**Background**

We mould, turn and assemble parts for other firms' cameras and model aircraft. We now want a product of our own: a ready-to-fly quadcopter camera drone for hobby film makers. It should keep our lines busy and bring a steady trade in spares.

**Goals**

- Hover for 9 minutes on one pack, drawing no more than 190 W.
- Full thrust of at least 1.8 times the take-off weight, to hold against gusts.
- Aim the camera from straight down to 25° above the horizon.
- Keep the horizon level through 20° of bank.
- If a camera mount fails in flight, the camera must not fall.
- Control and live picture out to 400 m in the open.
- Pack and propellers changed by hand. A propeller must not fit a motor that turns the wrong way.
- Any arm or leg replaceable with hand tools and no soldering.

**Constraints**

- Volume: 20,000 a year.
- Factory cost: €200 at most, tooling apart.
- Take-off mass: 1.6 kg at most.
- Stowed with its propellers off, it fits a 470 x 400 x 230 mm case.
- It survives a 4 g landing.
- Flown in dry weather, 0 to 40 °C.
- Battery: our existing hard-case pack, 11.1 V, 3,300 mAh, 136 x 45 x 24 mm, 286 g, with an XT60 socket in its front end.
- Camera: our 19 x 17 x 11 mm module with an M12 lens, and our 29 x 29 x 6 mm recorder.
- Flight electronics: M3 holes on a 30.5 mm square.

---

**What the pack allows**

The pack holds 11.1 V x 3.3 Ah = 36.6 Wh. Nine minutes at 190 W takes 28.5 Wh, or 78% of it, which leaves a landing reserve. I budget 1,400 g, so each rotor lifts 350 g (3.43 N) in hover.

A 270 mm propeller sweeps 0.057 m². Its ideal power is 3.43 x √(3.43 / (2 x 1.2 x 0.057)) = 17 W, or 69 W for four. The 190 W limit then asks for 36% overall efficiency, which small motors and propellers can reach.

Two load cases size the structure: 8 N of lift at an arm's end, and a 4 g landing of 1.4 kg x 4 x 9.81 = 55 N.

**Layout choices**

| Choice | Option | At the brief's limits | Verdict |
|---|---|---|---|
| Propeller | 200 mm | 211 W at 1,400 g, by the hover sum below; 9 minutes takes 86% of the pack | too much power |
| | 240 mm | 194 W by the same sum | 4 W too much |
| | 300 mm | passes a few millimetres from the nose | too close |
| | **270 mm** | 189 W by the same sum; about 15 mm from the body | chosen |
| Arms | folding | four hinges in the load path, for a case that fixed arms already fit | cost without need |
| | **fixed** | 418 x 356 mm over the motor pods | chosen |
| Airframe | carbon plates and tubes | cutting and bonding on 20,000 sets | works against €200 |
| | **moulded shells** | body and structure in one | chosen |
| Camera axes | three | a third motor and encoder | works against €200 |
| | roll outside tilt | ends of a 148 mm wide head swing 74 x sin 20° = 25 mm, so fixed catches cannot hold them | rejected |
| | **tilt outside roll** | ends stay on one fixed axis | chosen |

**Four arms round a long battery**

The motors stand on a 500 mm diagonal, 383 mm apart across and 321 mm fore and aft. If the arms pointed at the centre, the 50 mm wide roots on each side would run into each other. I sweep them only 28° from the cross axis. The roots then sit about 90 mm apart fore and aft, and end 27 mm from the centre plane. The battery tray, 49.6 mm wide over its side walls, fits between them. The pack slides in through a tail door onto a fixed plug.

Each arm is two shells that meet along a crease. The speed controller lies inside, cooled through side grilles and a top vent. At the root, two hollow pegs of the centre frame enter the arm from above, each with an M3 screw, and a third screw holds it from below. Lift makes 8 N x 180.5 mm = 1.44 N·m there. Over the 31.5 mm root height that is a couple of 46 N.

**Rotors**

Each motor is a direct-drive outrunner with an 18 x 20 mm stator.

- Torque: I estimate 0.065 N·m in hover at 1,500 g against 0.075 rated. At full throttle the propellers could ask for more than the motors' peak of 0.11, so the speed controllers cap the throttle there. Full throttle is for seconds only.
- Thrust path: shaft, E-clip, shim, lower 683 bearing, base.
- Propeller fixing: each propeller is moulded round a threaded aluminium cap. The M4 thread is left-hand on the clockwise rotors, so drag tightens every propeller and none fits a motor of the other hand.
- Propeller hub: 6 mm high, with a 2.5 mm wall round the cap's spigot. At full throttle each blade pulls with about 150 N across a moulding knit line. Taken as a free ring, a 1.5 mm wall would see 150 / (2 x 1.5 x 6) + 0.182 x 150 x 3.95 / (6 x 1.5² / 6) = 56 MPa there, about all that such a line holds in glass-filled nylon. The 2.5 mm wall sees 150 / (2 x 2.5 x 6) + 0.182 x 150 x 4.45 / (6 x 2.5² / 6) = 24 MPa.

**A camera that hangs soft and cannot fall**

The head hangs from two plates joined by four rubber balls. Knobs at its ends pass through eyes in the landing gear's brace, with 2.5 mm of radial and 2 mm of axial room. At rest they do not touch. If a ball tears, the 11 mm eyes hold the 14 mm necks outside them.

Tilt and roll each have a gimbal motor rated at 20 mN·m. Two brass bars balance the lens about the tilt axis. A tilting mass of about 120 g that is 1 mm off balance needs 0.12 x 9.81 x 1 = 1.2 mN·m. The far side of the tilt axis runs in a 688 bearing on a hollow trunnion, which passes the leads of the camera and the roll motor.

**Landing gear**

Each skid is a 12 mm tube with 1.5 mm walls, made as two welded shells. The 9 mm bore holds an 8.8 mm antenna: video in the front left leg, radio in the rear right, well apart and below the boards.

Suppose one front leg takes all 55 N. The belly backs the leg's top, and the screws pull 55 x 25.5/23 = 61 N. The flange beside the leg then sees 61 N x 8 mm / 24 mm³ = 20 MPa. At a rear leg, where the belly is narrower, it is about 23 MPa. Both are low for glass-filled nylon, which holds about 100 MPa when moist, even if the notch for the arm's screw doubles the stress.

The brace's crossbar joins the rear legs, behind the camera. Between the front legs it would stand straight before the lens at 23.5° down, and spoil the picture around that angle. The brace's front ends stand 53 mm to each side and 41 mm ahead of the lens, so only a lens that sees more than 2 x arctan(53 / 41) = 105° across would catch them. Without a crossbar, a front leg under 55 N splays at its foot by at most 55 x 33 x 108² / (3 x 5,000 x 696) = 2 mm, taken as a straight tube with a modulus of 5,000 MPa. The camera's eyes sit nearer the rear legs and move less than half as far, within their 2 mm of axial room.

**Materials and processes**

| Pieces | Material | Process | What it asks of the shape |
|---|---|---|---|
| Hull, canopy, camera shells | PC-ABS | injection moulding | 1.4 to 1.5 mm walls, draft |
| Arms, centre frame, skids, brace, hanger | PA6-GF30 | injection moulding | ribs instead of thick walls |
| Propellers | PA6-GF30 | moulded over the caps | knurled spigot |
| Battery tray | PC-ABS V0 | injection moulding | flame-retardant beside the pack |
| Door; vents | PC; ABS | injection moulding | the door's latch spring is part of it |
| Motor bases, bells, caps, knobs, bearing housing | aluminium 6061-T6 | turning | round forms, few cross holes |
| Flux rings; shafts | 11SMnPb30; stainless 420 | turning; shafts also hardened and ground | plain steps |
| Damper plates, yoke, roll plate, shield | aluminium 5052-H32 | stamping | flat blanks, one bent yoke |
| Counterweights | brass C360 | sawn, drilled | constant section |
| Runner sleeves | EPDM | section sawn to length | slit along one side |
| Door pads | foam | die cutting | flat |
| Circuit boards | FR4 | etched and reflowed | screw holes clear of parts |

At 20,000 a year the moulds pay for themselves. The slanted roots make the arms come in two hands, which costs a second set of arm tools.

Bought parts include the pack, stators, magnets, gimbal motors, bearings, dampers, radio modules, inserts and screws.

**Power and leads**

At the 190 W limit, hover takes 190 / 11.1 = 17 A. At full throttle each motor puts 0.11 N·m x 734 rad/s = 81 W into its propeller and loses about 42 W, so the four take 4 x 123 / 11.1 = 44 A. I allow 52 A in all, for seconds only, within the plug's 60 A peak. Each arm has a power pair and a signal lead that unplug at the boards. The gimbal's leads plug into a well in the belly, then run between the damper plates and down the hanger.

**Assembly and service**

1. Fit inserts and landing gear to the hull, then the lower boards, tray and plug.
2. Slide in the finished arms, and screw the centre frame down over them.
3. Stack the boards, connect the leads and screw on the canopy from below.
4. Hang the damper unit, then the camera head, and turn in the knobs.
5. Add propellers, pack and door.

Changing an arm means taking off the canopy and lifting the centre frame until its pegs leave the arms. That is slower than I would like, but needs no soldering.

**Against the brief**

- Hover of 9 minutes at 190 W: missed on power by estimate, and to be tested. With 240 mm propellers at 1,400 g the motors would take 4 x 47 = 188 W, and the electronics about 6 W more. Of the 188 W, 4 x 0.054 N·m x 681 rad/s = 147 W would turn the propellers and 41 W be lost in the motors, mostly with the square of torque, so the 270 mm propellers take 147 x 240/270 + 41 x (270/240)² + 6 = 189 W. At 1,500 g that becomes 183 x (1,500/1,400)^1.5 + 6 = 209 W. The mass must come down to 1,400 g, and where to save the 100 g is still to be worked out. One watt is less than these estimates can be wrong by, so the hover power must be measured at the full weight.
- Thrust: 1.84 times the weight by estimate; to be tested. A 240 mm propeller would give 740 g at 0.105 N·m. At 1,500 g the 270 mm propellers, with the throttle capped at the motors' peak torque, give 4 x 740 x 240/270 x 0.11/0.105 / 1,500 = 1.84 times.
- Camera aim: the camera turns from 90° down to 30° up, but the view is missed at the top. At 25° up the belly's front edge stands only about 7° above the lens axis, so the body fills much of the picture's upper half. The head must hang further forward, by a distance to be worked out from the lens's angle of view. Whether the front propellers still show at the picture's sides must be checked too.
- Level horizon: met while the camera looks ahead; further down, the lens's angle of view must be checked. The roll axis turns upright as the camera tilts, so 25° of correction levels 20° of bank only to a tilt of arccos(tan 20° / tan 25°) = 39°. The lens then points arcsin(sin 39° x cos 20°) = 36° below the horizon, which has left the picture unless the lens sees more than 2 x 36 = 72° from top to bottom. Only such a lens needs wider roll stops.
- Camera held after a mount failure: the eyes keep the knobs captive; their strength under the jolt is to be tested.
- Range of 400 m: to be tested.
- Changes by hand, and propeller hand: met for the propellers. What 0.11 N·m of drag has tightened, 0.11 / 0.135 = 0.8 N at a blade's tip loosens, and a left-hand stud takes no right-hand cap. The pack needs no tool, but the pull that frees its XT60 socket must be measured at the tab.
- Arm or leg replacement: met, with screws and plugs only; a leg is changed with its whole skid and the antenna in it. The canopy comes off to unplug that, and the front left arm may have to come out to let the left skid's plug past.
- Volume: served by moulding, stamping and turning; line rates to be tested.
- Cost: not costed. Moulded shells, fixed arms and two camera axes serve it. The parts list must be priced against the €200 before tools are ordered.
- Mass: not shown yet. The budget is 1,400 g, but a sum of the pieces comes nearer 1,500 g. That is only 6% under the 1,600 g limit and would cost hover time, so the first build must be weighed.
- Stowed size: met, 418 x 356 x 206 mm in a case of 470 x 400 x 230 mm.
- 4 g landing: to be tested at the weighed mass; 1,500 g would raise the 55 N to 59 N.
- Dry flight at 0 to 40 °C: to be tested, above all the controllers' temperature and the pack's capacity at 0 °C. Nothing is sealed.
- Pack, camera, recorder and flight-board interfaces: met. The bay leaves the pack 0.4 mm a side and the carrier leaves the camera 0.25 mm; the recorder hangs by its own M2 threads, and the boards' M3 holes stand on the 30.5 mm square.

A weak spot that stays open:

- The lens swings less than 2 mm above the floor as it turns down, so the controller must level it before landing. If power is lost it can't, and the lens could strike the ground. The legs must be longer, by an amount to be worked out from the give of legs and dampers in a 4 g landing; the case leaves 24 mm of height.

One I do not accept untested:

- The propeller hub has a moulding knit line under about 150 N of blade pull. That pull and the stress in the hub's wall are estimates. A thrown blade could injure someone, so the hub needs a spin test above full-throttle speed.

The model that follows has neither the 100 g saving, nor the head further forward, nor the longer legs yet. I hold its release for all three and for the spin test, the hub first.

design.py (build123d, millimetres) builds the pieces and their assembly, and ends with product, the parts list, where each made piece names the folder of its shop programs. Its other words: bodies: what moves as one, the first standing still; joins: how the copies of a body hold; joints: a tree, each at 0 in the pose drawn; after: joints that move first; stops: copies that meet at the end of a range; cables: drawn only; order: each copy with the way it comes from, and how far; show: about six seconds of the product at work; comes_out: pulls right out; limbs: a latch, tab or flap that bends as part of its piece; yearly: how many are made in a year; spec: the ratings, loads, sizes and flows of such a product; drives: what moves each axis; tools: tool points with their payload; balances: it walks, flies, swims or balances. Part 1 of 3:

FILE: design.py
"""Quadcopter camera drone. The nose points to -y, and +x is the aircraft's left."""

import functools
import math

from build123d import *


WALL, DRAFT, FINE_DRAFT, SHUT_DRAFT = 1.5, 1, 0.6, 3
INSIDE_R, ROOT_R = WALL / 2, 0.5  # inside corners between walls, and the roots of ribs and bosses
M2_CLEAR, M3_CLEAR, M3_HEAD_ROOM = 2.2, 3.4, 6.4
INSERT_D, INSERT_L, INSERT_SEAT, INSERT_HOLE, INSERT_BOSS = 4, 4, 3.9, 5.5, 8  # M3 heat-set inserts, at the size of their 4 mm hole: the knurl, 4.6 across, melts its way in
PILOT, TAPPING_CLEAR, TAPPING_HEAD_ROOM, TAPPING_BOSS, TAPPING_TUBE = 1.7, 2.4, 4.6, 4.6, 6.8  # 2.2 mm thread-forming screws
SIDES = (1, -1)
UP, DOWN, LEFT, RIGHT, AFT, FORE = (0, 0, 1), (0, 0, -1), (1, 0, 0), (-1, 0, 0), (0, 1, 0), (0, -1, 0)


def tan(degrees):
    return math.tan(math.radians(degrees))


def polar(radius, degrees):
    return radius * math.cos(math.radians(degrees)), radius * math.sin(math.radians(degrees))


def both(*points):
    """The points and their mirror images across the centre plane."""
    return [(s * p[0], *p[1:]) for p in points for s in SIDES]


# Rotor layout
DIAGONAL, DIAGONAL_ANGLE, SWEEP = 500, 40, 28
MOTOR_X, MOTOR_Y = polar(DIAGONAL / 2, DIAGONAL_ANGLE)
ROTORS = [(-1, -1), (1, 1), (1, -1), (-1, 1)]  # front right and rear left turn counter-clockwise, front left and rear right clockwise
BLADE_ANGLES = [-20, -35, 25, 40]

# Body rows: y, half width at the seam; hull: knee, belly; canopy: shoulder's half width and height, crown
BELLY, SEAM, BAND_TOP, BAND_FOOT = 115, 160, 166, 159
BODY_ROWS = [(-146, 39, 38, 30, 28, 176, 176.5), (-123, 47, 45.5, 38, 35, 183, 187), (-98, 54.5, 53, 44, 41, 187, 196), (-70, 60.5, 58.5, 47, 45, 190, 202.5),
             (-36, 64.5, 60, 47, 46, 192.5, 205.5), (0, 65.5, 58, 46, 44, 191.5, 204), (32, 63, 53, 44.5, 40, 188.5, 199), (64, 55.5, 45, 40, 33.5, 184, 191),
             (92, 43.5, 37, 33.5, 26, 178.5, 182.5), (120, 27, 26, 24.5, 16, 170, 172)]
NOSE, NOSE_CHEEK, BROW, CHIN, CHIN_CHEEK, THROAT = (32, -138, 165), (46, -123, SEAM), (31, -135.5, 179.5), (29, -133, 141), (45, -119, 141), (33, -109.5, BELLY)
TAIL, TAIL_DRAFT, TAIL_LEAN, TAIL_RISE_FROM, TAIL_RISE = 114, 2, 20, 86, 8
INTAKE_Y, INTAKE_PITCH, INTAKE_W, INTAKE_L = -124, 3, 1, 36
CANOPY_SCREWS, CANOPY_BOSS_Z, CANOPY_WEB, CANOPY_TUBE = both((12, -101), (41, -32), (38, 38)), 166, 2.5, 9
SIDE_TABS, NOSE_TAB_X, TAB_T, TAB_DEPTH, TAB_RISE = (-48, 0, 24), 18, 1.2, 3, 3

# Arm: x runs outward to the motor's axis at 0. Rows: x, half width, top, bottom
ARM_TOP, ARM_BOTTOM, ARM_FLAT = 151.5, 120, 0.22
ARM_SPLIT = 140.5  # arm and pod are two shells that meet along the arm's crease
ARM_ROWS = [(-204, 25, ARM_TOP, ARM_BOTTOM), (-148, 25, ARM_TOP, ARM_BOTTOM), (-8, 12, 147.5, 129)]
ARM_ROOT_X, ARM_BOLT, ARM_STOP = 27, -180.5, (1.3, 10, 5)  # the root butts on a rib of the hull: thickness, length, rise
PEG_PITCH, PEG_D, PEG_L, PEG_PLAY, PEG_BOSS = 32, 6.4, 4, 0.2, 8.6  # two hollow pegs of the centre frame, each with a screw, key each arm's root
ARM_SCREWS, ARM_SPIGOT, ARM_RIBS = [(-28, 0), (-140, 13), (-140, -13)], 1, (-59, -81, -132)
ARM_CABLE_SIZE = (10, 12)  # between the pegs
POD_D, POD_BOTTOM, POD_TOP, POD_EDGE, POD_BLEND, COLLAR_D, COLLAR_TOP, COLLAR_BORE = 35, 128, 149, 4.5, 6, 28, 150.5, 24.8
GRILLE_ENDS, GRILLE_RADII, GRILLE_Z, GRILLE_RECESS, BAR_FIRST, BAR_PITCH, BAR_W, BARS = (-95, -25.5), (3.9, 2.4), 135, 0.5, -91, 11, 1.8, 6
SCOOP_L, SCOOP_DEPTH, SCOOP_BACKING = 10, 1.3, 0.9  # each grille begins with a closed, pointed scoop; the wall is thicker behind it
VENT_X, VENT_L, VENT_W, VENT_LEDGE, VENT_T, VENT_SLOTS, VENT_PITCH = -108, 31, 22, 147, 1.5, 5, 4.8
ESC_X, ESC_Z, ESC_L, ESC_WIDTHS, ESC_HOLES = -84, 133, 88, (29, 21), (-40, 40)
ARM_SCREW_SEAT = ARM_SPLIT - ARM_SPIGOT - WALL

# Motor, from its seat: 18 x 20 stator, 12 slots, 14 poles
MOTOR_SEAT, MOTOR_SCREW_SEAT, MOTOR_HOLES = 132, 130, [polar(19 / 2, 45 + 90 * k) for k in range(4)]  # the usual 19 x 19 M3 motor face
BASE_D, BASE_T, BASE_HUB_D, BASE_TUBE_D, BASE_BORE, BASE_H = 25, 4, 11, 9, 5.5, 27.5
LEAD_WAY, LEAD_WINDOW, LEAD_CORNER = (7.2, 3), (-10, -5.9), 1.6  # the phase leads run in a channel under the base and rise through its window, inside the magnets
STATOR_D, STATOR_Z, STATOR_H, END_TURNS, SLOTS, POLES, AIR_GAP = 18, 6.3, 20, 1.6, 12, 14, 0.25
STATOR_TOOTH, POLE_GAP = (3.2, 1.5), (0.7, 0.7)  # a tooth's length and width; depth and width of the gap between two magnets
ROTOR_BEARING, BEARING_PRESS, SHIM = (3, 4.3, 7, 3), 0.01, 0.3  # 683: bore, inner ring, outside, width
BELL_D, BELL_SPIGOT_Z, BELL_Z, BELL_TOP, BELL_EDGE, BELL_VENTS, BELL_VENT_D, BELL_VENT_R = 23, 28.5, 30.5, 33, 2.2, 6, 3.5, 6.8
RING_BORE, RING_Z, RING_GROOVE_Z, RING_GROOVE, RING_PRESS = 20.5, 6.2, 20, (0.7, 0.25), 0.05  # the ring's wall returns the magnets' flux
SHAFT_D, SHAFT_Z, SHAFT_TOP, SHAFT_SEAT, CLIP_GROOVE = 3, -1.8, 32, 2.97, (2.3, 0.7)
# Each propeller is moulded round its cap's knurled spigot and screws on with it, until the spigot seats on the bell's collar.
# The thread is left-hand on the clockwise rotors: drag tightens every propeller, and none goes on a motor of the other hand
STUD_Z, STUD_D, STUD_PITCH, STUD_H, STUD_PILOT = 34.5, 4, 0.7, 8, 1.5  # M4, plain at its root
BELL_COLLAR_D, HUB_D, HUB_H, BLADE_Z = 9.4, 11.4, 6, 1  # the hub ends 0.6 above the bell's collar, which leaves room for its gate's vestige
BLADE_LAND = 0.85  # the blades' edges are as thin as the mould fills
BLADE_BLEND = 1  # each blade's back runs into the hub on this radius
CAP_D, CAP_BAND, CAP_H = 9, 0.3, 12.3
CAP_SPIGOT, CAP_PILOT, CAP_THREAD, CAP_HOLE = (6.4, 6.6), (4.3, 3), 8.5, 9.6
# Blade rows, 10.6 x 5.1 inch: radius, chord, thickness, pitch angle, rise
BLADE_ROWS = [(2, 8.4, 3.4, 0, 0), (12, 11, 3, 12, 0.5), (26, 19, 2.4, 19, 2.3), (39.5, 22.5, 2.1, 20, 3.4), (62, 21.4, 1.8, 17, 4.5), (88, 18, 1.5, 13.5, 5.4), (112.5, 14, 1.3, 10.5, 6), (127, 10.1, 1.2, 9, 6.3), (135, 5.6, 1.2, 8, 6.4)]

# Landing gear: the left skid's bow as x, z from the belly down. Each skid is two shells, welded ultrasonically along its middle
LEG_D, LEG_YS, RUNNER_X, RUNNER_Z, ELBOW_R = 12, (-85, 55), 70.5, 7, 8
LEG_TOP_X, KNEE, KNEE_R, ANKLE_Z, ANKLE_R = 37.5, (60.5, 84), 50, 19, 40
LEG_FLANGE, LEG_FLANGE_T, LEG_SCREW_X, LEG_SCREW_Y, ANTENNA_X, ANTENNA_HOLE = (17.5, 19), 3, 22, 5.5, 38, 2.4
ANTENNA, ANTENNA_TOP, ANTENNA_PLUG_HOLE = (8.8, 6.4, 30), 64, 4.5  # the hull's holes pass the leads' plugs
TONGUE_IN, TONGUE_H, TONGUE_BITE = 3.35, 1.5, 0.2  # the inner shell's two tongues enter the outer shell's bore as a shear joint
SLEEVE_D, SLEEVE_BORE, SLEEVE_FROM, SLEEVE_L, SLEEVE_SLIT = 14, LEG_D + 0.1, -52, 99, 0.6

# Crossbar and struts, in their own plane through the tilt axis
TILT_Y, TILT_Z, BRACE_SLOPE = -6, 58.5, 23.5
FRONT_U, REAR_U = ((y - TILT_Y) / polar(1, BRACE_SLOPE)[0] for y in LEG_YS)
BRACE_ENDS, BRACE_SEATS, BRACE_BOSS = (62.2, 50), (71, 60.5), (6.4, 9)  # front and rear: where the brace ends, where its screws bear
STRUT_W, STRUT_T = 4.4, 5.8  # the crossbar, behind the camera, is as slim as the struts and passes between the rear leg screws
STRUT_LINE = [(58, FRONT_U + 0.8), (66.3, -73), (60.5, 0), (56.5, 42), (47, 60), (47, REAR_U)]
EYE_X, EYE_L, EYE_D, EYE_BORE, EYE_GAP = 57, 7, 15, 11, 2  # the knobs float in the eyes, which only catch the head if a damper tears
KNOB_NECK, KNOB_HEAD = (14, 4), (19, 4)
KNOB_SHANK, KNOB_SHANK_L, KNOB_THREAD, KNOB_HOLE, KNOB_STUD, KNOB_STUD_OUT = 6, EYE_L + 2 * EYE_GAP, 6.5, 8, 10, 4.2  # a steel stud in the knob's shank

# Camera head, from the crossing of its axes
CASE_X, CASE_FRONT, CASE_BACK, CASE_Z, CASE_CORNERS, CASE_EDGE, CASE_WALL, CASE_MOUTH = 19, -47, 24, 17, (3.5, 8), 3, 1.4, (31, 30, 4)
MOUTH_RIM = (1, 0.7)  # width, height; the mouth's upper and lower edges lean from the seam for the mould's shut-off
CASE_SCREWS, CASE_BOSS = [(-16, 12.5), (-16, -12.5)], 4.4
SERVO_D, SERVO_H, SERVO_BASE_R, SERVO_TOP_R, SERVO_PILOT = 23, 12, 7.5, 4.5, 4  # gimbal motor 1806: M2 on 15 mm behind and on 9 mm in front
TILT_BEARING, TRUNNION_BORE, TRUNNION_STEP = (8, 10.6, 16, 5), 5, 0.5  # 688
IDLER_FLOAT = 0.5  # the bearing slides on its trunnion by this much either way, and its glue sets only after the yoke is screwed on
TILT_RANGE, ROLL_RANGE, TILT_OVERRUN, ROLL_OVERRUN = (-30, 90), 25, 2, 5  # the hard stops lie just beyond the controller's ranges
STOP_PIN, STOP_PIN_R, STOP_SLOT, ROLL_FIN, ROLL_STOP_X = (1.5, 6), 9.75, 1.9, (-19, 1.4), 7.5  # tilt: a pin in an arc slot; roll: a fin between two ribs
HOUSING_RELIEF, HOUSING_HOLE = (12.4, 0.6), (5.1, 3.8)
SHEET_T, YOKE_X, YOKE_BACK, YOKE_ARM, YOKE_SCREW_X, YOKE_BORE = 2, CASE_X + SERVO_H, 41, (-12.5, -2.5), 4.5, 6.5
YOKE_CORNER, CABLE_BUSH = 1.5, (5.2, 6.8, 9, 7)  # the bush ends short of the turning trunnion
BLOCK, BLOCK_L, BLOCK_EDGE, BLOCK_SCREWS, BLOCK_SCREW_SEAT = 25, 22, 2.5, [(9, 9), (9, -9)], 18
ROLL_Y, ROLL_PLATE, SPACER, ENCODER, MAGNET, MAGNET_SEAT = 10, (34.6, 30.2), (4, 1.5), (20, 10.4, 1), (4, 3), 2
ROLL_SCREW_GRID, ROLL_HEAD_ROOM = (24, 16), 4.4  # four screws clamp both case halves, the counterweights and the roll plate together
WEIGHT_L, WEIGHT_T, WEIGHT_ZS, WEIGHT_BEVEL = 31, 10, (5.6, 14.8), 4.4  # two brass bars, whose sawn length balances the lens about the tilt axis
MODULE, MODULE_BACK, MODULE_SCREW_Y, CARRIER_TUBE, CARRIER_FLANGE, CARRIER_WINDOW_Y = (19, 11, 17), -28, -33.5, 17, (26.8, 2), -20
MODULE_CORNER, MODULE_PLAY, MODULE_HOLE = 3.5, 0.25, 2.4
GATE_FLAT = 0.6  # a flat on the carrier's flange keeps the gate's vestige off the lens ring
LENS_FRONT, LENS_RING_D, LENS_RING_L, GLASS_D, GLASS_RECESS, LENS_STOP = -55, 29, 7.5, 22, 1.2, 19
LENS_LIP, BEZEL_STEP = 1.1, 0.6  # a groove parts the ring's lip from the lower bezel round the glass
HANGER_X, HANGER_R, HANGER_TOP, HANGER_FRONT, HANGER_SCREW_YS = 10, 30, 102, 1, (9, 19)
HARNESS_Y, HARNESS_NOTCH = 30, 9  # the leads are laid into an open notch behind the lower plate
DAMPER_GRID, DAMPER_NECK, DAMPER_GAP, PLATE_T, PLATE_SCREWS = (40, 44), 6.5, 7, 1.5, both((32, -14), (32, 14))  # centred over the head's weight
UPPER_PLATE, UPPER_WINDOW, LOWER_PLATE = (76, 59, 18), (26, 46, 5), (53, 57, 6.5)  # width, length, corner
RECORDER, RECORDER_Y, RECORDER_SCREW_X, CARD_SLOT = (29, 29, 6), -14.5, 10, (11.4, 1.2)  # under the lower plate, which cools it; a microSD slot in front
WELL, WELL_Y = (42, 11), -66  # the gimbal's plugs go into the gimbal board from outside, in a well of the belly
STATUS, STATUS_Y, STATUS_LENS = (18, 18, 4), 74, 10.8  # lamp and beeper look down through the belly

# Battery bay, door and boards
PACK, PACK_FRONT, PACK_PLAY = (45, 136, 24), -36, 0.4
TRAY_Z, BAY_X, TRAY_BACK, TRAY_SCREWS, TRAY_TUBE = 121.5, PACK[0] / 2 + PACK_PLAY, 106, both((27.4, -39), (27.4, 39)), 6.6
TRAY_WALLS, TRAY_CORNER = (1.9, 1.8), 1  # the side walls and the two cross walls at their roots, and the radius between them
TRAY_RAMP, KEEPER_RAMP, PLUG_LEAD, TAB_BEAD = (6, 0.4), 12, 0.7, 6  # the pack's lead-ins, and the bead of its pull tab
PLUG_BODY, PLUG_FLANGE, PLUG_Z = (16, 8), (34, 3, 16), 135  # XT60E-M panel plug
DECK_X, DECK_Y, DECK_CORNER, DECK_T, DECK_RIB, KEEPER_X = 37.5, 97.5, 5.5, 2, 3, 13.5
HINGE_Z, HINGE_OUT, HINGE_PIN, HINGE_SEAT, HINGE_LUG = 154.5, 2.4, (2, 24), 1.98, (8, 12)
DOOR_X, DOOR_TOP, DOOR_SILL, DOOR_PLAY, LATCH_W, LATCH_T, LATCH_DEPTH, BARB = 23.5, -4, -31.8, 0.25, 14, 1, 12, 0.8
DOOR_OPEN, LATCH_OPEN, DOOR_LIP = 204, 8, (2, 10, 1.2)  # the door shuts on two lips: overlap, length, thickness
DOOR_PAD, DOOR_PAD_X, DOOR_PAD_Z, PAD_CORNER, PAD_RIBS = (14, 12, 4), 11.5, -16.5, 2, 8.9  # the pack squeezes the pads by a good quarter
STACK, STACK_Z, POWER_BOARD, FLIGHT_BOARD, BOARD_T, STANDOFF = 30.5, 158, (62, 62), (44, 44), 1.6, (7, 8)  # the usual 30.5 mm M3 flight-stack square
GIMBAL_BOARD, GIMBAL_BOARD_Y, GIMBAL_BOARD_Z, GIMBAL_BOARD_GRID = (48, 44), -73, 123.5, (28, 36)
SHIELD, SHIELD_CORNER, SHIELD_T, SHIELD_Y, SHIELD_Z, SHIELD_GRID = 44, 4, 0.8, 58, 172, 36
DECK_WINDOW, DECK_WINDOW_Y, RADIO_Y = (42, 36), -62, 74
VIDEO_Y, VIDEO_Z, VIDEO_SCREWS, VIDEO_FINS = -117, 140, both((12.5, -113)), (7, 1, 10)  # the transmitter stands in the air of the chin's intake; fins: count, thickness, height
VIDEO, RADIO, SATELLITE, PATCH, MOTION_SENSOR = (30, 20, 6), (22, 14, 4), (28, 28, 4), (25, 25, 4), (12, 12, 2)

# Terminals, each on its own board
BATTERY_PADS, FEED_PADS = [(6, -25), (-6, -25)], [(27, 14), (27, 19)]  # power board: plus, minus; each arm has an XT30 socket
POWER_PLUGS = {"flight": (0, 26.5), "gimbal": (-27, 0), "video": (27, 0)}
FLIGHT_PLUGS = {"power": (-5, 18), "radio": (5.5, 18), "satellite": (-5, -18), "gimbal": (5.5, -18), "status": (-11.5, -8)}
SIGNAL_PLUG = (18.5, 5)
ESC_FEED, ESC_SIGNAL, ESC_PHASES = [(-39, -9.5), (-39, 9.5)], (-33.5, 0), [(34.5, y) for y in (-7, 0, 7)]
GIMBAL_PLUGS = {"power": (-5.5, -17), "flight": (5.5, -17)}
WELL_PLUGS = {"tilt": 13.2, "recorder": 1.5, "roll": -11.5}  # x, on the gimbal board's underside
ENCODER_PLUG = (1.6, 0)
BOARD_CORNER, ENCODER_CORNER, STACK_HOLE, PACK_WIRE_HOLE, FEED_PIN_HOLE, FEED_WIRE_HOLE, PHASE_WIRE_HOLE = 3, 1, 3.2, 3.75, 1.8, 1.75, 1.6

DECK_TOP = ARM_TOP + DECK_T
PLUG_BACK = PACK_FRONT - 2 - PLUG_FLANGE[1]
HANGER_BACK, HANGER_FOOT, YOKE_SCREW_Z = TILT_Y + YOKE_BACK, TILT_Z + YOKE_ARM[0] - 1, TILT_Z + sum(YOKE_ARM) / 2
PLATE_Z = HANGER_TOP + PLATE_T + DAMPER_GAP
ARM_BOLTS = [(sx * (MOTOR_X + polar(ARM_BOLT, SWEEP)[0]), sy * (MOTOR_Y + polar(ARM_BOLT, SWEEP)[1])) for sx, sy in ROTORS]
ARM_PEGS = [(x, y + s * PEG_PITCH / 2) for x, y in ARM_BOLTS for s in SIDES]
PEG_SEAT = ARM_TOP - PEG_L
HOUSING_H, STOP_PIN_ANGLE = SERVO_H - TRUNNION_STEP - IDLER_FLOAT, 180 + sum(TILT_RANGE) / 2
STOP_PIN_Z = SERVO_H + CASE_WALL - STOP_PIN[1]
CARRIER_X, WEIGHT_Y = MODULE[0] / 2 + MODULE_PLAY + CASE_WALL, ROLL_Y + SHEET_T
ROLL_SCREW_SEAT = WEIGHT_Y + WEIGHT_T + WALL
HUB_Z = STUD_Z + CAP_SPIGOT[1] - HUB_H
ANTENNA_LEGS = [(1, LEG_YS[0]), (-1, LEG_YS[1])]  # video in the front left leg, radio in the rear right
LEG_SCREWS = both(*[(LEG_SCREW_X, y + s * LEG_SCREW_Y) for y in LEG_YS for s in SIDES])
ARM_PLACES = [Location((sx * MOTOR_X, sy * MOTOR_Y, 0), (0, 0, sx * sy * SWEEP + 90 * (1 - sx))) for sx, sy in ROTORS]
HEAD = Pos(0, TILT_Y, TILT_Z)
BRACE = HEAD * Rot(BRACE_SLOPE, 0, 0)
DOOR = Pos(0, TAIL, SEAM) * Rot(-TAIL_DRAFT, 0, 0) * Pos(0, HINGE_OUT, HINGE_Z - SEAM)


def grid(size, centre=(0, 0)):
    return [(centre[0] + i * size[0] / 2, centre[1] + j * size[1] / 2) for i in SIDES for j in SIDES]


def rod(root, tip, d, draft=0.0):
    """A boss, pin or hole: d across at its tip, wider by its draft toward its root."""
    way = Vector(tip) - Vector(root)
    plane = Plane(root, z_dir=way)
    return Solid.make_cone(d / 2 + way.length * tan(draft), d / 2, way.length, plane) if draft else Solid.make_cylinder(d / 2, way.length, plane)


def post(at, root, tip, d, draft=0.0):
    return rod((*at, root), (*at, tip), d, draft)


def rib(xs, ys, root, tip, draft=FINE_DRAFT, plane=Plane.XY):
    """A rib or pad with these limits at its tip, wider by its draft toward its root."""
    (x0, x1), (y0, y1) = sorted(xs), sorted(ys)
    rings = [Wire.make_polygon([(x0 - m, y0 - m, z), (x1 + m, y0 - m, z), (x1 + m, y1 + m, z), (x0 - m, y1 + m, z)]) for z, m in ((root, abs(tip - root) * tan(draft)), (tip, 0))]
    return Solid.make_loft([plane * ring for ring in rings], ruled=True)


def span(size, centre=0):
    return centre - size / 2, centre + size / 2


def across(outline, half):
    """An outline of y, z drawn across the aircraft."""
    return Solid.extrude(Face(Wire.make_polygon([(-half, y, z) for y, z in outline])), (2 * half, 0, 0))


def eased(room, mouth):
    """The room inside a shell, with all its edges rounded but those of its mouth, the face that lies furthest that way."""
    rim = room.faces().sort_by(Axis((0, 0, 0), mouth))[-1].edges()
    return room.solid().fillet(INSIDE_R, [edge for edge in room.edges() if edge not in rim])


def trimmed(facets, inset):
    """The room behind flat facets, each given by three points on its left half."""
    room, middle = Solid.make_box(200, 400, 130, Plane((-100, -200, 100))), Vector(0, 0, SEAM)
    for points in facets:
        for s in SIDES:
            a, b, c = (Vector(s * x, y, z) for x, y, z in points)
            normal = (b - a).cross(c - a).normalized()
            normal *= 1 if normal.dot(middle - a) > 0 else -1
            if s > 0 or abs(normal.X) > 1e-6:
                room = room.split(Plane(a + normal * inset, z_dir=normal))
    return room


def slope(k, column):
    a, b = BODY_ROWS[max(k - 1, 0)], BODY_ROWS[min(k + 1, len(BODY_ROWS) - 1)]
    return (b[column] - a[column]) / (b[0] - a[0])


def closed(y, curves):
    """A symmetric section from the Bezier curves of its left half."""
    halves = [[Edge.make_bezier(*[(s * x, y, z) for x, z in curve]) for curve in curves] for s in SIDES]
    return halves[0], [edge.reversed() for edge in halves[1][::-1]]


@functools.cache
def hull_body(inset):
    sections = []
    for k, (y, seam, knee, belly, *_) in enumerate(BODY_ROWS):
        half_height = (BAND_FOOT - BELLY) / 2
        lean = (knee - belly) / half_height
        x = seam - inset * math.hypot(1, slope(k, 1))
        top, foot = (x + 10 * tan(DRAFT), SEAM + 10), (x - tan(DRAFT), BAND_FOOT)
        edge = (belly - inset * (math.hypot(1, slope(k, 3), lean) - lean), BELLY + inset)
        left, right = closed(y, [[top, foot], [foot, (knee - inset * math.hypot(1, slope(k, 2), lean / 2), BELLY + half_height), edge]])
        sections.append(Wire([*left, Edge.make_line(left[-1] @ 1, right[0] @ 0), *right, Edge.make_line(right[-1] @ 1, left[0] @ 0)]))
    facets = [(NOSE, CHIN, (0, *NOSE[1:])), (CHIN, THROAT, (0, *CHIN[1:])), (NOSE, NOSE_CHEEK, CHIN), (CHIN, THROAT, CHIN_CHEEK),
              ((0, TAIL, SEAM), (1, TAIL, SEAM), (0, TAIL - tan(TAIL_DRAFT), SEAM - 1)), ((0, TAIL_RISE_FROM, BELLY), (1, TAIL_RISE_FROM, BELLY), (0, TAIL_RISE_FROM + 1, BELLY + tan(TAIL_RISE)))]
    return (Solid.make_loft(sections) & trimmed(facets, inset)).solid()


@functools.cache
def canopy_body(inset):
    sections = []
    for k, (y, seam, _, _, shoulder, height, crown) in enumerate(BODY_ROWS):
        lean, fall = (seam - shoulder) / (height - BAND_TOP), 2 * (crown - height) / shoulder
        side, roof = inset * math.hypot(1, slope(k, 1), lean), inset * math.hypot(1, slope(k, 5), fall)
        x = seam - inset * math.hypot(1, slope(k, 1))
        drop = (side - (seam - x)) / lean
        foot, band = (x + (4 + inset) * tan(DRAFT), SEAM - 4 - inset), (x - (BAND_TOP - SEAM) * tan(DRAFT), BAND_TOP - drop)
        shift = (side - lean * roof) / (1 - lean * fall)
        corner = (shoulder - shift, height - roof + fall * shift)
        bulge = ((band[0] + corner[0]) / 2 + 0.02 * (seam - shoulder), (band[1] + corner[1]) / 2 + 0.02 * (height - BAND_TOP))
        left, right = closed(y, [[foot, band], [band, bulge, corner]])
        peak = (0, y, 2 * (crown - inset * math.hypot(1, slope(k, 6))) - corner[1])
        sections.append(Wire([*left, Edge.make_bezier(left[-1] @ 1, peak, right[0] @ 0), *right, Edge.make_line(right[-1] @ 1, left[0] @ 0)]))
    facets = [(NOSE, BROW, (0, *NOSE[1:])), (NOSE, NOSE_CHEEK, BROW), ((0, TAIL, SEAM), (1, TAIL, SEAM), (0, TAIL - tan(TAIL_LEAN), SEAM + 1))]
    return (Solid.make_loft(sections) & trimmed(facets, inset)).solid()


def seam_side(side):
    """All that lies above (1) or below (-1) the seam, which rises at the nose."""
    ahead = (2 * NOSE[1] - NOSE_CHEEK[1], 2 * NOSE[2] - SEAM)
    return across([(-250, ahead[1]), ahead, NOSE_CHEEK[1:], (250, SEAM), (250, SEAM + side * 120), (-250, SEAM + side * 120)], 200)


def seam_width(y):
    a, b = next((a, b) for a, b in zip(BODY_ROWS, BODY_ROWS[1:]) if b[0] >= y)
    return a[1] + (b[1] - a[1]) * (y - a[0]) / (b[0] - a[0])


def arm_edges(x, half, height, side, inset):
    """The arm's outline above (1) or below (-1) its crease."""
    w, h, flat = half - inset, abs(height - ARM_SPLIT) - inset, ARM_FLAT * half
    lean, fullness = (0.1, 0.64) if side > 0 else (0.04, 0.68)
    flank = [(w, 0), (w - lean * h, 0.6 * h), (fullness * w, h), (flat, h)]
    left, right = (Edge.make_bezier(*[(x, s * y, ARM_SPLIT + side * z) for y, z in flank[::s]]) for s in SIDES)
    return [left, Edge.make_line(left @ 1, right @ 0), right]


@functools.cache
def arm_body(side, inset):
    """Half of the tapered arm and its pod."""
    sections = []
    for x, half, top, bottom in ARM_ROWS:
        edges = arm_edges(x, half, top if side > 0 else bottom, side, inset)
        sections.append(Wire([*edges, Edge.make_line(edges[-1] @ 1, edges[0] @ 0)]))
    height = (POD_TOP - ARM_SPLIT if side > 0 else ARM_SPLIT - POD_BOTTOM) - inset
    with BuildPart() as body:
        add(post((0, 0), ARM_SPLIT, ARM_SPLIT + side * height, POD_D - 2 * inset - 2 * height * tan(DRAFT), DRAFT).rotate(Axis.Z, 90 * (1 - side)))
        fillet(body.edges().sort_by(Axis.Z)[-1 if side > 0 else 0], POD_EDGE - inset)
        add(Solid.make_loft(sections, ruled=True))
        if not inset:
            neck = body.edges().filter_by(lambda edge: -POD_D / 2 < edge.bounding_box().min.X and edge.bounding_box().max.X < ARM_ROWS[-1][0])
            fillet(neck.filter_by(lambda edge: abs(edge.center().Z - ARM_SPLIT) > 0.1), POD_BLEND)
    return body.part


def arm_window(place, x, play):
    """The side view, drawn at x, of where an arm passes the hull's wall."""
    root, half, top, bottom = ARM_ROWS[0]
    way, hand = (Rot(place.orientation) * Pos(1, 0, 0)).position, math.copysign(1, x)

    def through_wall(at):
        start = (place * Pos(at)).position
        ys = [max((hit for hit, _ in hull_body(inset).find_intersection_points(Axis(start, way))), key=way.dot).Y for inset in (0, WALL)]
        return x, max(ys) if at.Y * hand > 0 else min(ys), at.Z

    edges = []
    for side, height in ((1, top), (-1, bottom)):
        left, _, right = arm_edges(root, half, height, side, -play)
        flanks = [[through_wall(edge.position_at(k / 6)) for k in range(7)] for edge in (left, right)]
        edges += [Edge.make_spline(flanks[0]), Edge.make_line(flanks[0][-1], flanks[1][0]), Edge.make_spline(flanks[1])]
    return Wire(edges)


@functools.cache
def arm_openings():
    """The hull's openings are drawn straight out to the sides, as their slides leave."""
    return [Solid.make_loft([arm_window(place, sx * x, (x - ARM_ROOT_X) * tan(FINE_DRAFT)) for x in (ARM_ROOT_X, 100)], ruled=True) for place, (sx, _) in zip(ARM_PLACES, ROTORS)]


def door_opening():
    draft, inside = TAIL_DRAFT + FINE_DRAFT, 2
    less = inside * tan(draft)
    return DOOR * rib(span(2 * (DOOR_X - less)), (DOOR_SILL + less, DOOR_TOP - less), -1, HINGE_OUT + WALL + inside, draft, Plane.XZ)


def intake_slots():
    return [rib(span(INTAKE_L - 4 * k), span(INTAKE_W, INTAKE_Y + k * INTAKE_PITCH), BELLY, CHIN[2], 0) for k in range(3)]


def seam_tabs():
    """Ribs that stand above the seam, just inside the canopy's wall."""
    stand, top = WALL + 0.3, SEAM + TAB_RISE
    tabs = []
    for s in SIDES:
        for y in SIDE_TABS:
            x = seam_width(y)
            tabs += [rib((s * (x - stand - TAB_DEPTH), s * (x - stand)), span(TAB_T, y), SEAM - 1, top), rib((s * (x - stand - TAB_DEPTH), s * x), span(TAB_T, y), BELLY + 15, SEAM - 0.5) & hull_body(WALL / 2)]
        xs, front, z = span(TAB_T, s * NOSE_TAB_X), NOSE[1] + stand + 1, NOSE[2] - 1
        tabs += [rib(xs, (front, front + TAB_DEPTH), z - 1, z + TAB_RISE), rib(xs, (NOSE[1], front + TAB_DEPTH), CHIN[2] - 6, z - 0.5) & hull_body(WALL / 2)]
    return tabs


def belly_well(grow, foot):
    return Pos(0, WELL_Y) * rounded_box([v + 2 * grow for v in WELL], 2 + grow, foot, GIMBAL_BOARD_Z - 0.3, DRAFT, Plane.XY)


def arm_stops():
    """A rib for each arm's root to butt on, tied to the boss of the arm's screw."""
    thick, length, rise = ARM_STOP
    ribs = []
    for (sx, _), (x, y) in zip(ROTORS, ARM_BOLTS):
        face = sx * (ARM_ROOT_X - 0.1)
        ribs += [rib((face - sx * thick, face), span(length, y), BELLY + WALL / 2, ARM_BOTTOM + rise), rib((face - sx * thick / 2, x), span(length / 2, y), BELLY + WALL / 2, ARM_BOTTOM - 0.5)]
    return ribs


def hull_blank():
    """The hull before its side openings."""
    floor, board_holes = BELLY + WALL / 2, grid(GIMBAL_BOARD_GRID, (0, GIMBAL_BOARD_Y))
    with BuildPart() as hull:
        add(hull_body(0) - seam_side(1))
        add(eased(hull_body(WALL), UP), mode=Mode.SUBTRACT)
        add(seam_tabs())
        add([*[post(at, floor, CANOPY_BOSS_Z, CANOPY_TUBE, FINE_DRAFT) & rib(span(200), span(300), floor, 200, 0) for at in CANOPY_SCREWS],
             *[post(at, floor, TRAY_Z, INSERT_BOSS, DRAFT) for at in LEG_SCREWS + TRAY_SCREWS],
             *[post(at, floor, BELLY + 3.5, INSERT_BOSS, DRAFT) for at in PLATE_SCREWS],
             *[post(at, floor, GIMBAL_BOARD_Z, TAPPING_BOSS, DRAFT) for at in board_holes],
             *[post(at, floor, VIDEO_Z, TAPPING_BOSS, FINE_DRAFT) & hull_body(WALL / 2) for at in VIDEO_SCREWS],
             *[rib(span(TAB_T, s * 12), (-44, TAIL_RISE_FROM - 2), floor, TRAY_Z) for s in SIDES], belly_well(TAB_T, floor)])
        fillet(hull.edges(Select.NEW).filter_by(lambda edge: edge.center().Z > BELLY + WALL - 0.1), ROOT_R)
        add([post(at, floor, PLATE_Z + PLATE_T, INSERT_BOSS, DRAFT) for at in PLATE_SCREWS])
        add([post(at, BELLY - 1, CANOPY_BOSS_Z - CANOPY_WEB, M3_HEAD_ROOM, FINE_DRAFT) for at in CANOPY_SCREWS], mode=Mode.SUBTRACT)
        add([post(at, BELLY, CANOPY_BOSS_Z, M3_CLEAR) for at in CANOPY_SCREWS], mode=Mode.SUBTRACT)
        add([post(at, BELLY - 1, BELLY + INSERT_HOLE, INSERT_SEAT, FINE_DRAFT) for at in LEG_SCREWS], mode=Mode.SUBTRACT)
        add([post(at, TRAY_Z, TRAY_Z - INSERT_HOLE, INSERT_SEAT, FINE_DRAFT) for at in TRAY_SCREWS], mode=Mode.SUBTRACT)
        add([post(at, PLATE_Z + PLATE_T, PLATE_Z + PLATE_T + INSERT_HOLE, INSERT_SEAT, FINE_DRAFT) for at in PLATE_SCREWS], mode=Mode.SUBTRACT)
        add([post(at, GIMBAL_BOARD_Z, GIMBAL_BOARD_Z - 6, PILOT, FINE_DRAFT) for at in board_holes], mode=Mode.SUBTRACT)
        add([post(at, VIDEO_Z, VIDEO_Z - 10, PILOT - 0.1, FINE_DRAFT) for at in VIDEO_SCREWS], mode=Mode.SUBTRACT)
        add([post((0, STATUS_Y), BELLY - 1, BELLY + WALL + 1, STATUS_LENS + 0.2), *[post((s * ANTENNA_X, y), BELLY - 1, BELLY + WALL + 0.5, ANTENNA_PLUG_HOLE) for s, y in ANTENNA_LEGS]], mode=Mode.SUBTRACT)
        add([belly_well(0, BELLY - 1), *intake_slots()], mode=Mode.SUBTRACT)
    return hull.part


def hinge_lugs():
    lugs = []
    for s in SIDES:
        lug = rib((s * HINGE_LUG[0], s * HINGE_LUG[1]), span(2 * HINGE_OUT - 0.4), HINGE_OUT + 0.5, 0.4 - HINGE_OUT, 4, Plane.XZ)
        lugs.append(DOOR * lug.chamfer(1.2, None, lug.edges().filter_by(Axis.X).group_by(Axis.Y)[-1]))
    return lugs


def make_hull(drilled=True):
    with BuildPart() as hull:
        add(hull_blank())
        add([*arm_openings(), door_opening()], mode=Mode.SUBTRACT)
        add([post(at, BELLY + WALL / 2, ARM_BOTTOM, CANOPY_TUBE - 0.4, DRAFT) & hull_body(WALL / 3) for at in ARM_BOLTS])
        fillet(hull.edges(Select.NEW).filter_by(lambda edge: edge.center().Y < 0), ROOT_R)  # the front bosses stand free; the rear ones run into the wall
        add(arm_stops())
        add([cut for at in ARM_BOLTS for cut in (post(at, BELLY - 1, ARM_BOTTOM - CANOPY_WEB, M3_HEAD_ROOM - 0.4), post(at, BELLY, ARM_BOTTOM + 1, M3_CLEAR))], mode=Mode.SUBTRACT)
        add(hinge_lugs())
        if drilled:
            add(DOOR * rod((-20, 0, 0), (20, 0, 0), HINGE_SEAT), mode=Mode.SUBTRACT)
    return hull.part


def make_canopy():
    with BuildPart() as canopy:
        add(canopy_body(0) - seam_side(-1))
        add(eased(canopy_body(WALL), DOWN), mode=Mode.SUBTRACT)
        add([post(at, 210, CANOPY_BOSS_Z, INSERT_BOSS - 1, FINE_DRAFT) & canopy_body(WALL / 2) for at in CANOPY_SCREWS])
        fillet(canopy.edges(Select.NEW), ROOT_R)
        add([post(at, CANOPY_BOSS_Z, CANOPY_BOSS_Z + INSERT_HOLE, INSERT_SEAT, FINE_DRAFT) for at in CANOPY_SCREWS], mode=Mode.SUBTRACT)
        add([post(at, CANOPY_BOSS_Z + 1, 200, 3, FINE_DRAFT) & canopy_body(WALL) for at in CANOPY_SCREWS], mode=Mode.SUBTRACT)
    return canopy.part


def in_arm(solid):
    """A solid of the aircraft's frame, as the rear left arm sees it."""
    return ARM_PLACES[1].inverse() * solid


def arm_root_cut():
    return in_arm(rib((-60, ARM_ROOT_X), span(300, 80), 100, 170, 0))


def arm_cable_way():
    x, y = ARM_BOLTS[1]
    return in_arm(rib((ARM_ROOT_X - 5, x + ARM_CABLE_SIZE[0] / 2), span(ARM_CABLE_SIZE[1], y), ARM_SPLIT + 3, 160, 0))


def peg_sockets():
    return [in_arm(post(at, ARM_TOP + 1, PEG_SEAT, PEG_D + PEG_PLAY, DRAFT)) for at in ARM_PEGS[2:4]]


def vent_prism(grow, z0, z1):
    with BuildPart() as prism:
        with BuildSketch(Plane.XY.offset(z0)):
            with Locations((VENT_X, 0)):
                SlotOverall(VENT_L + 2 * grow, VENT_W + 2 * grow)
        extrude(amount=z1 - z0)
    return prism.part


def grille_prism(side):
    """The outline of a side grille, drawn out to that side."""
    with BuildPart() as prism:
        with BuildSketch(Plane.XZ.offset(-side * 6)):
            (x0, x1), (r0, r1) = GRILLE_ENDS, GRILLE_RADII
            with BuildLine():
                root = Bezier((x0, GRILLE_Z + r0), (x0 - 2 * SCOOP_L, GRILLE_Z), (x0, GRILLE_Z - r0))
                tip = ThreePointArc((x1, GRILLE_Z + r1), (x1 + r1, GRILLE_Z), (x1, GRILLE_Z - r1))
                Line(root @ 0, tip @ 0)
                Line(root @ 1, tip @ 1)
            make_face()
        extrude(amount=-side * 60)
    return prism.part


def grille_cut(side, more=0):
    """The scoop's floor and the bars stay, recessed."""
    closed_parts = [((GRILLE_ENDS[0] - 2 * SCOOP_L, GRILLE_ENDS[0] + 0.5), SCOOP_DEPTH), *[(span(BAR_W, BAR_FIRST + k * BAR_PITCH), GRILLE_RECESS) for k in range(BARS)]]
    return grille_prism(side) - [rib(xs, span(100), 120, 145, 0) & arm_body(-1, recess + more) for xs, recess in closed_parts]


def scoop_backings():
    xs = (GRILLE_ENDS[0] - SCOOP_L - 1, GRILLE_ENDS[0] + 0.2)
    return [(rib(xs, (s * 12, s * 30), ARM_BOTTOM, ARM_SPLIT - 0.4) & arm_body(-1, WALL / 2)) - arm_body(-1, WALL + SCOOP_BACKING) for s in SIDES]


def arm_ribs(side):
    height = 3.5
    ribs = []
    for x in ARM_RIBS:
        (x0, _, *ends0), (x1, _, *ends1) = ARM_ROWS[1:]
        skin = ends0[side < 0] + (ends1[side < 0] - ends0[side < 0]) * (x - x0) / (x1 - x0)
        ribs.append(rib(span(TAB_T, x), span(60), skin, skin - side * height) & arm_body(side, WALL / 2))
    return ribs


@functools.cache
def make_arm_top():
    with BuildPart() as arm:
        add(arm_body(1, 0))
        add(arm_body(1, WALL), mode=Mode.SUBTRACT)
        add(post((0, 0), POD_TOP - 1, COLLAR_TOP, COLLAR_D - 1.5, 25))
        add([vent_prism(1.2, VENT_LEDGE - 1.2, 160) & arm_body(1, WALL / 2), *arm_ribs(1)])
        add([post(at, ARM_TOP, ARM_SPLIT, TAPPING_BOSS, DRAFT) & arm_body(1, WALL / 2) for at in ARM_SCREWS])
        add([post(at, ARM_SPLIT, ARM_SPLIT - ARM_SPIGOT, TAPPING_BOSS) for at in ARM_SCREWS])
        add([in_arm(post(at, ARM_TOP, PEG_SEAT - INSERT_HOLE - 1.2, PEG_BOSS, DRAFT)) & arm_body(1, WALL / 2) for at in ARM_PEGS[2:4]])
        add([post(at, ARM_SPLIT - ARM_SPIGOT, ARM_SPLIT + 5, PILOT, FINE_DRAFT) for at in ARM_SCREWS], mode=Mode.SUBTRACT)
        add([post((0, 0), ARM_SPLIT + 4, COLLAR_TOP + 1, COLLAR_BORE), *peg_sockets()], mode=Mode.SUBTRACT)
        add([in_arm(post(at, PEG_SEAT, PEG_SEAT - INSERT_HOLE, INSERT_SEAT, FINE_DRAFT)) for at in ARM_PEGS[2:4]], mode=Mode.SUBTRACT)
        add([vent_prism(0, VENT_LEDGE, 160), vent_prism(-1.5, ARM_SPLIT, 160), arm_cable_way(), arm_root_cut()], mode=Mode.SUBTRACT)
    return arm.part


@functools.cache
def make_arm_bottom():
    esc_holes = [(ESC_X + x, 0) for x in ESC_HOLES]
    with BuildPart() as arm:
        add(arm_body(-1, 0))
        add(arm_body(-1, WALL), mode=Mode.SUBTRACT)
        add([*arm_ribs(-1), *scoop_backings()])
        add([post(at, ARM_BOTTOM, ARM_SPLIT, TAPPING_TUBE, FINE_DRAFT) & arm_body(-1, WALL / 2) for at in ARM_SCREWS])
        add([post(at, ARM_BOTTOM, ESC_Z, TAPPING_BOSS, DRAFT) & arm_body(-1, WALL / 2) for at in esc_holes])
        add([post(at, POD_BOTTOM + WALL / 2, MOTOR_SEAT, 8.4, DRAFT) for at in MOTOR_HOLES])
        add(post((ARM_BOLT, 0), ARM_BOTTOM + WALL / 2, ARM_BOTTOM + INSERT_HOLE + WALL, INSERT_BOSS - 0.5, DRAFT))
        for at in ARM_SCREWS:
            add([post(at, ARM_BOTTOM - 1, ARM_SCREW_SEAT, TAPPING_HEAD_ROOM, FINE_DRAFT), post(at, ARM_SCREW_SEAT - 1, ARM_SPLIT, TAPPING_CLEAR), post(at, ARM_SPLIT - ARM_SPIGOT, ARM_SPLIT + 1, TAPPING_BOSS + 0.2)], mode=Mode.SUBTRACT)
        add([cut for at in MOTOR_HOLES for cut in (post(at, POD_BOTTOM - 1, MOTOR_SCREW_SEAT, M3_HEAD_ROOM - 0.4), post(at, POD_BOTTOM, MOTOR_SEAT, M3_CLEAR))], mode=Mode.SUBTRACT)
        add([post(at, ESC_Z, ESC_Z - 5.4, PILOT, FINE_DRAFT) for at in esc_holes], mode=Mode.SUBTRACT)
        add([post((ARM_BOLT, 0), ARM_BOTTOM, ARM_BOTTOM + INSERT_HOLE, INSERT_SEAT, FINE_DRAFT), arm_root_cut()], mode=Mode.SUBTRACT)
        for side in SIDES:
            add(grille_cut(side), mode=Mode.SUBTRACT)
    return arm.part


def mirrored(part, plane):
    with BuildPart() as other:
        add(part)
        mirror(about=plane, mode=Mode.REPLACE)
    return other.part


def make_cw_arm_top():
    return mirrored(make_arm_top(), Plane.XZ)


def make_cw_arm_bottom():
    return mirrored(make_arm_bottom(), Plane.XZ)


def make_vent():
    with BuildPart() as vent:
        with BuildSketch():
            SlotOverall(VENT_L - 0.2, VENT_W - 0.2)
            for pitch, count, length in ((VENT_PITCH, VENT_SLOTS - 2, VENT_W - 5), (VENT_PITCH * (VENT_SLOTS - 1), 2, VENT_W - 9)):
                with GridLocations(pitch, 0, count, 1):
                    SlotOverall(length, VENT_PITCH - 1.4, rotation=90, mode=Mode.SUBTRACT)
        extrude(amount=VENT_T)
    return vent.part


def turned(outline):
    """An outline of radius, z turned about z."""
    return Solid.revolve(Face(Wire.make_polygon([(r, 0, z) for r, z in outline])), 360, Axis.Z)


def make_motor_base():
    _, _, seat, width = ROTOR_BEARING
    r, lead = (seat - BEARING_PRESS) / 2, 0.2
    with BuildPart() as base:
        with BuildSketch(Plane.XZ):
            Polygon((r + lead, 0), (BASE_D / 2 - 0.3, 0), (BASE_D / 2, 0.3), (BASE_D / 2, BASE_T), (BASE_HUB_D / 2, BASE_T), (BASE_HUB_D / 2, STATOR_Z), (BASE_TUBE_D / 2, STATOR_Z),
                    (BASE_TUBE_D / 2, BASE_H - 0.3), (BASE_TUBE_D / 2 - 0.3, BASE_H), (r + lead, BASE_H), (r, BASE_H - lead), (r, BASE_H - width), (BASE_BORE / 2, BASE_H - width),
                    (BASE_BORE / 2, width), (r, width), (r, lead), align=None)
        revolve(axis=Axis.Z)
        add([post(at, 0, BASE_T, 3) for at in MOTOR_HOLES], mode=Mode.SUBTRACT)
        for (outer, inner), depth in (((-BASE_D, LEAD_WINDOW[1]), LEAD_WAY[1]), (LEAD_WINDOW, BASE_T)):
            with BuildSketch():
                with Locations(((outer + inner) / 2, 0)):
                    RectangleRounded(inner - outer, LEAD_WAY[0], LEAD_CORNER)
            extrude(amount=depth, mode=Mode.SUBTRACT)
    return base.part


def make_bell():
    spigot, boss, top = (RING_BORE + RING_PRESS) / 2, ROTOR_BEARING[1] / 2, STUD_Z + STUD_H
    with BuildPart() as bell:
        with BuildSketch(Plane.XZ) as section:
            Polygon((0, SHAFT_TOP + 1.6), (1.4, SHAFT_TOP + 0.8), (1.4, SHAFT_TOP + 0.2), (SHAFT_SEAT / 2, SHAFT_TOP + 0.2), (SHAFT_SEAT / 2, BASE_H), (boss, BASE_H), (boss, BELL_SPIGOT_Z), (spigot - 0.3, BELL_SPIGOT_Z),
                    (spigot, BELL_SPIGOT_Z + 0.3), (spigot, BELL_Z), (BELL_D / 2, BELL_Z), (BELL_D / 2, BELL_TOP), (BELL_COLLAR_D / 2, BELL_TOP), (BELL_COLLAR_D / 2, STUD_Z),
                    (STUD_D / 2, STUD_Z), (STUD_D / 2, top - 0.4), (STUD_D / 2 - 0.4, top), (0, top), align=None)
            fillet(section.vertices().group_by(Axis.X)[-1].sort_by(Axis.Y)[-1], BELL_EDGE)
        revolve(axis=Axis.Z)
        add([post(polar(BELL_VENT_R, 360 * k / BELL_VENTS), BELL_SPIGOT_Z, BELL_TOP, BELL_VENT_D) for k in range(BELL_VENTS)], mode=Mode.SUBTRACT)
    return bell.part


def make_flux_ring():
    (width, depth), r, bore = RING_GROOVE, BELL_D / 2, RING_BORE / 2
    with BuildPart() as ring:
        with BuildSketch(Plane.XZ):
            Polygon((bore, RING_Z), (r, RING_Z), (r, RING_GROOVE_Z), (r - depth, RING_GROOVE_Z), (r - depth, RING_GROOVE_Z + width), (r, RING_GROOVE_Z + width), (r, BELL_Z), (bore + 0.2, BELL_Z), (bore, BELL_Z - 0.2), align=None)
        revolve(axis=Axis.Z)
    return ring.part


def make_motor_shaft():
    (groove, width), r = CLIP_GROOVE, SHAFT_D / 2
    with BuildPart() as shaft:
        with BuildSketch(Plane.XZ):
            Polygon((0, SHAFT_Z), (r - 0.2, SHAFT_Z), (r, SHAFT_Z + 0.2), (r, -SHIM - width), (groove / 2, -SHIM - width), (groove / 2, -SHIM), (r, -SHIM), (r, SHAFT_TOP - 0.2), (r - 0.2, SHAFT_TOP), (0, SHAFT_TOP), align=None)
        revolve(axis=Axis.Z)
    return shaft.part

def make_stator():
    with BuildPart() as stator:
        with BuildSketch(Plane.XY.offset(STATOR_Z)):
            Circle(STATOR_D / 2)
            Circle(STATOR_D / 2 - 0.7, mode=Mode.SUBTRACT)
            with PolarLocations(STATOR_D / 2, SLOTS, 180 / SLOTS):
                Rectangle(3, 0.9, mode=Mode.SUBTRACT)
            with PolarLocations(7, SLOTS):
                Rectangle(*STATOR_TOOTH)
            Circle(5.7)
            Circle(BASE_TUBE_D / 2 + 0.02, mode=Mode.SUBTRACT)
        extrude(amount=STATOR_H)
        with Locations((0, 0, STATOR_Z + STATOR_H / 2)), PolarLocations(7, SLOTS):
            Box(2.2, 2.7, STATOR_H + 2 * END_TURNS)
    return stator.part


def make_magnet_ring():
    with BuildPart() as magnets:
        with BuildSketch(Plane.XY.offset(STATOR_Z)):
            Circle(RING_BORE / 2 - 0.02)
            Circle(STATOR_D / 2 + AIR_GAP, mode=Mode.SUBTRACT)
            with PolarLocations(STATOR_D / 2 + AIR_GAP, POLES):
                Rectangle(2 * POLE_GAP[0], POLE_GAP[1], mode=Mode.SUBTRACT)
        extrude(amount=STATOR_H)
    return magnets.part


def blade_edges(row):
    """Trailing and leading edge of a blade's flat underside, as y, z."""
    _, chord, _, pitch, rise = row
    return [(s * chord / 2, BLADE_Z + rise + s * chord / 2 * tan(pitch)) for s in (-1, 1)]


@functools.cache
def make_propeller():
    sections = []
    for row in BLADE_ROWS:
        r, chord, thick, pitch, rise = row
        (y0, z0), (y1, z1) = blade_edges(row)
        back = [(r, f * chord, BLADE_Z + rise + f * chord * tan(pitch) + BLADE_LAND + h * (thick - BLADE_LAND)) for f, h in ((0.5, 0), (0.42, 1.5), (-0.05, 1.15), (-0.5, 0))]
        sections.append(Wire([Edge.make_line((r, y0, z0), (r, y1, z1)), Edge.make_line((r, y1, z1), back[0]), Edge.make_bezier(*back), Edge.make_line(back[-1], (r, y0, z0))]))
    blade = Solid.make_loft(sections)
    with BuildPart() as propeller:
        add([post((0, 0), BLADE_Z + BLADE_LAND / 2, z, HUB_D, DRAFT).rotate(Axis.Z, 90) for z in (0, HUB_H)])
        add([blade, blade.rotate(Axis.Z, 180)])
        fillet(propeller.edges(Select.NEW).sort_by(Axis.Z)[-2:], BLADE_BLEND)
        with BuildSketch():
            Circle(CAP_SPIGOT[0] / 2)
        extrude(amount=HUB_H, mode=Mode.SUBTRACT)
    return propeller.part


def make_cw_propeller():
    return mirrored(make_propeller(), Plane.XZ)


CAP_NOSE = [(CAP_D / 2, CAP_SPIGOT[1] + CAP_BAND), (3.1, 9.4), (0.3, CAP_H)]


def make_cap():
    """The spigot's knurl is left undrawn"""
    (spigot, neck), (pilot, depth) = CAP_SPIGOT, CAP_PILOT
    with BuildPart() as cap:
        with BuildSketch(Plane.XZ):
            with BuildLine():
                Polyline(CAP_NOSE[2], (0, CAP_H), (0, CAP_HOLE + 1), (1.65, CAP_HOLE), (1.65, CAP_THREAD), (STUD_D / 2, CAP_THREAD), (STUD_D / 2, depth), (pilot / 2, depth), (pilot / 2, 0),
                         (spigot / 2, 0), (spigot / 2, neck), (CAP_D / 2, neck), CAP_NOSE[0])
                ThreePointArc(*CAP_NOSE)
            make_face()
        revolve(axis=Axis.Z)
    return cap.part


def bow(y):
    """The centre line of a leg, from above the belly down to its elbow."""
    rise = (LEG_TOP_X - KNEE[0]) / (BELLY - KNEE[1])
    corners = [(LEG_TOP_X + 10 * rise, y, BELLY + 10), (KNEE[0], y, KNEE[1]), (RUNNER_X, y, ANKLE_Z), (RUNNER_X, y, RUNNER_Z + ELBOW_R)]
    with BuildLine() as line:
        FilletPolyline(*corners, radius=(KNEE_R, ANKLE_R))
    return line.wire()


@functools.cache
def skid_path():
    """The skid's centre line, and the plane across its start, whose y points outboard."""
    front, rear = LEG_YS
    with BuildLine() as path:
        add([bow(front), bow(rear)])
        FilletPolyline((RUNNER_X, front, RUNNER_Z + ELBOW_R), (RUNNER_X, front, RUNNER_Z), (RUNNER_X, rear, RUNNER_Z), (RUNNER_X, rear, RUNNER_Z + ELBOW_R), radius=ELBOW_R - 0.5)
    line = path.wire()
    return line, Plane(line @ 0, x_dir=AFT, z_dir=line % 0)


@functools.cache
def skid_body(inset):
    line, start = skid_path()
    section = Wire.make_circle(LEG_D / 2 - inset, Plane(start.origin, x_dir=start.y_dir, z_dir=start.z_dir))
    return Solid.sweep(Face(section), line).split(Plane((0, 0, BELLY - inset), z_dir=DOWN))


def skid_tongues():
    """They rise from the inner shell's bore, and end short of the legs' tops and of the brace's screws."""
    (line, start), bore = skid_path(), LEG_D / 2 - WALL
    flank = math.sqrt(bore ** 2 - TONGUE_H ** 2) + TONGUE_BITE
    section = [(TONGUE_IN - 0.1, -3.8), (TONGUE_IN, TONGUE_H), (flank, TONGUE_H), (bore + 0.06, -0.3), (bore + 0.5, -0.3), (bore, -2.8)]
    gaps = [rib(span(200), span(200), BELLY - 2 * LEG_FLANGE_T, 200, 0), *[rod((80, *at), (40, *at), LEG_D, DRAFT) for at in brace_points()]]
    return [Solid.sweep(Face(start * Wire.make_polygon([(s * u, v) for u, v in section])), line) - gaps for s in SIDES]


def skid_side(side):
    """All that lies outboard (1) or inboard (-1) of the skid's weld."""
    line = bow(-150)
    top, foot = sorted((line @ 0, line @ 1), key=lambda p: -p.Z)
    far = RUNNER_X - 20 + side * 100
    frame = Wire.make_polygon([foot, (foot.X, -150, -60), (far, -150, -60), (far, -150, 180), (top.X, -150, 180), top], close=False)
    return Solid.extrude(Face(Wire([*line.edges(), *frame.edges()])), (0, 300, 0))


def brace_points():
    """Where the brace's screws cross the front and the rear leg: y, z."""
    return [(y, TILT_Z + (y - TILT_Y) * tan(BRACE_SLOPE)) for y in LEG_YS]


def antenna_ways():
    return [post((ANTENNA_X, y), BELLY - WALL - 0.5, BELLY + 1, ANTENNA_HOLE) for y in LEG_YS]


def skid_shell(side):
    with BuildPart() as shell:
        add(skid_body(0))
        add(skid_body(WALL), mode=Mode.SUBTRACT)
        add([rod((75, *at), (45, *at), TAPPING_TUBE - 0.8 * (side < 0) - 0.3 * side, 0) & skid_body(WALL / 2) for at in brace_points()])
        add(skid_side(-side), mode=Mode.SUBTRACT)
        add(antenna_ways(), mode=Mode.SUBTRACT)
    return shell.part


@functools.cache
def make_skid_outer():
    with BuildPart() as skid:
        add(skid_shell(1))
        for at, seat in zip(brace_points(), BRACE_SEATS):
            add([rod((80, *at), (seat, *at), TAPPING_HEAD_ROOM), rod((80, *at), (45, *at), TAPPING_CLEAR)], mode=Mode.SUBTRACT)
    return skid.part


def flange_holes():
    """Four for the leg screws, and a notch through which the front arm's screw is reached."""
    holes = [(at, M3_CLEAR) for at in LEG_SCREWS if at[0] > 0] + [(ARM_BOLTS[2], M3_HEAD_ROOM)]
    return [post(at, BELLY - LEG_FLANGE_T - 0.3, BELLY + 1, d) for at, d in holes]


@functools.cache
def make_skid_inner():
    with BuildPart() as skid:
        add([skid_shell(-1), *skid_tongues()])
        for y, at, end in zip(LEG_YS, brace_points(), BRACE_ENDS):
            flange = rib(span(LEG_FLANGE[1], y), (BELLY - LEG_FLANGE_T + 0.05, BELLY + 1), LEG_TOP_X + 5, LEG_FLANGE[0], plane=Plane.YZ).split(Plane((0, 0, BELLY), z_dir=(0, 0, -1)))
            add(flange - skid_side(1) - skid_body(WALL / 2) - antenna_ways())
            add(rod((end + 5, *at), (end, *at), BRACE_BOSS[0], 3) - skid_body(WALL / 2))
            add(rod((80, *at), (45, *at), TAPPING_CLEAR), mode=Mode.SUBTRACT)
        add(flange_holes(), mode=Mode.SUBTRACT)
    return skid.part


def make_right_skid_outer():
    return mirrored(make_skid_outer(), Plane.YZ)


def make_right_skid_inner():
    return mirrored(make_skid_inner(), Plane.YZ)
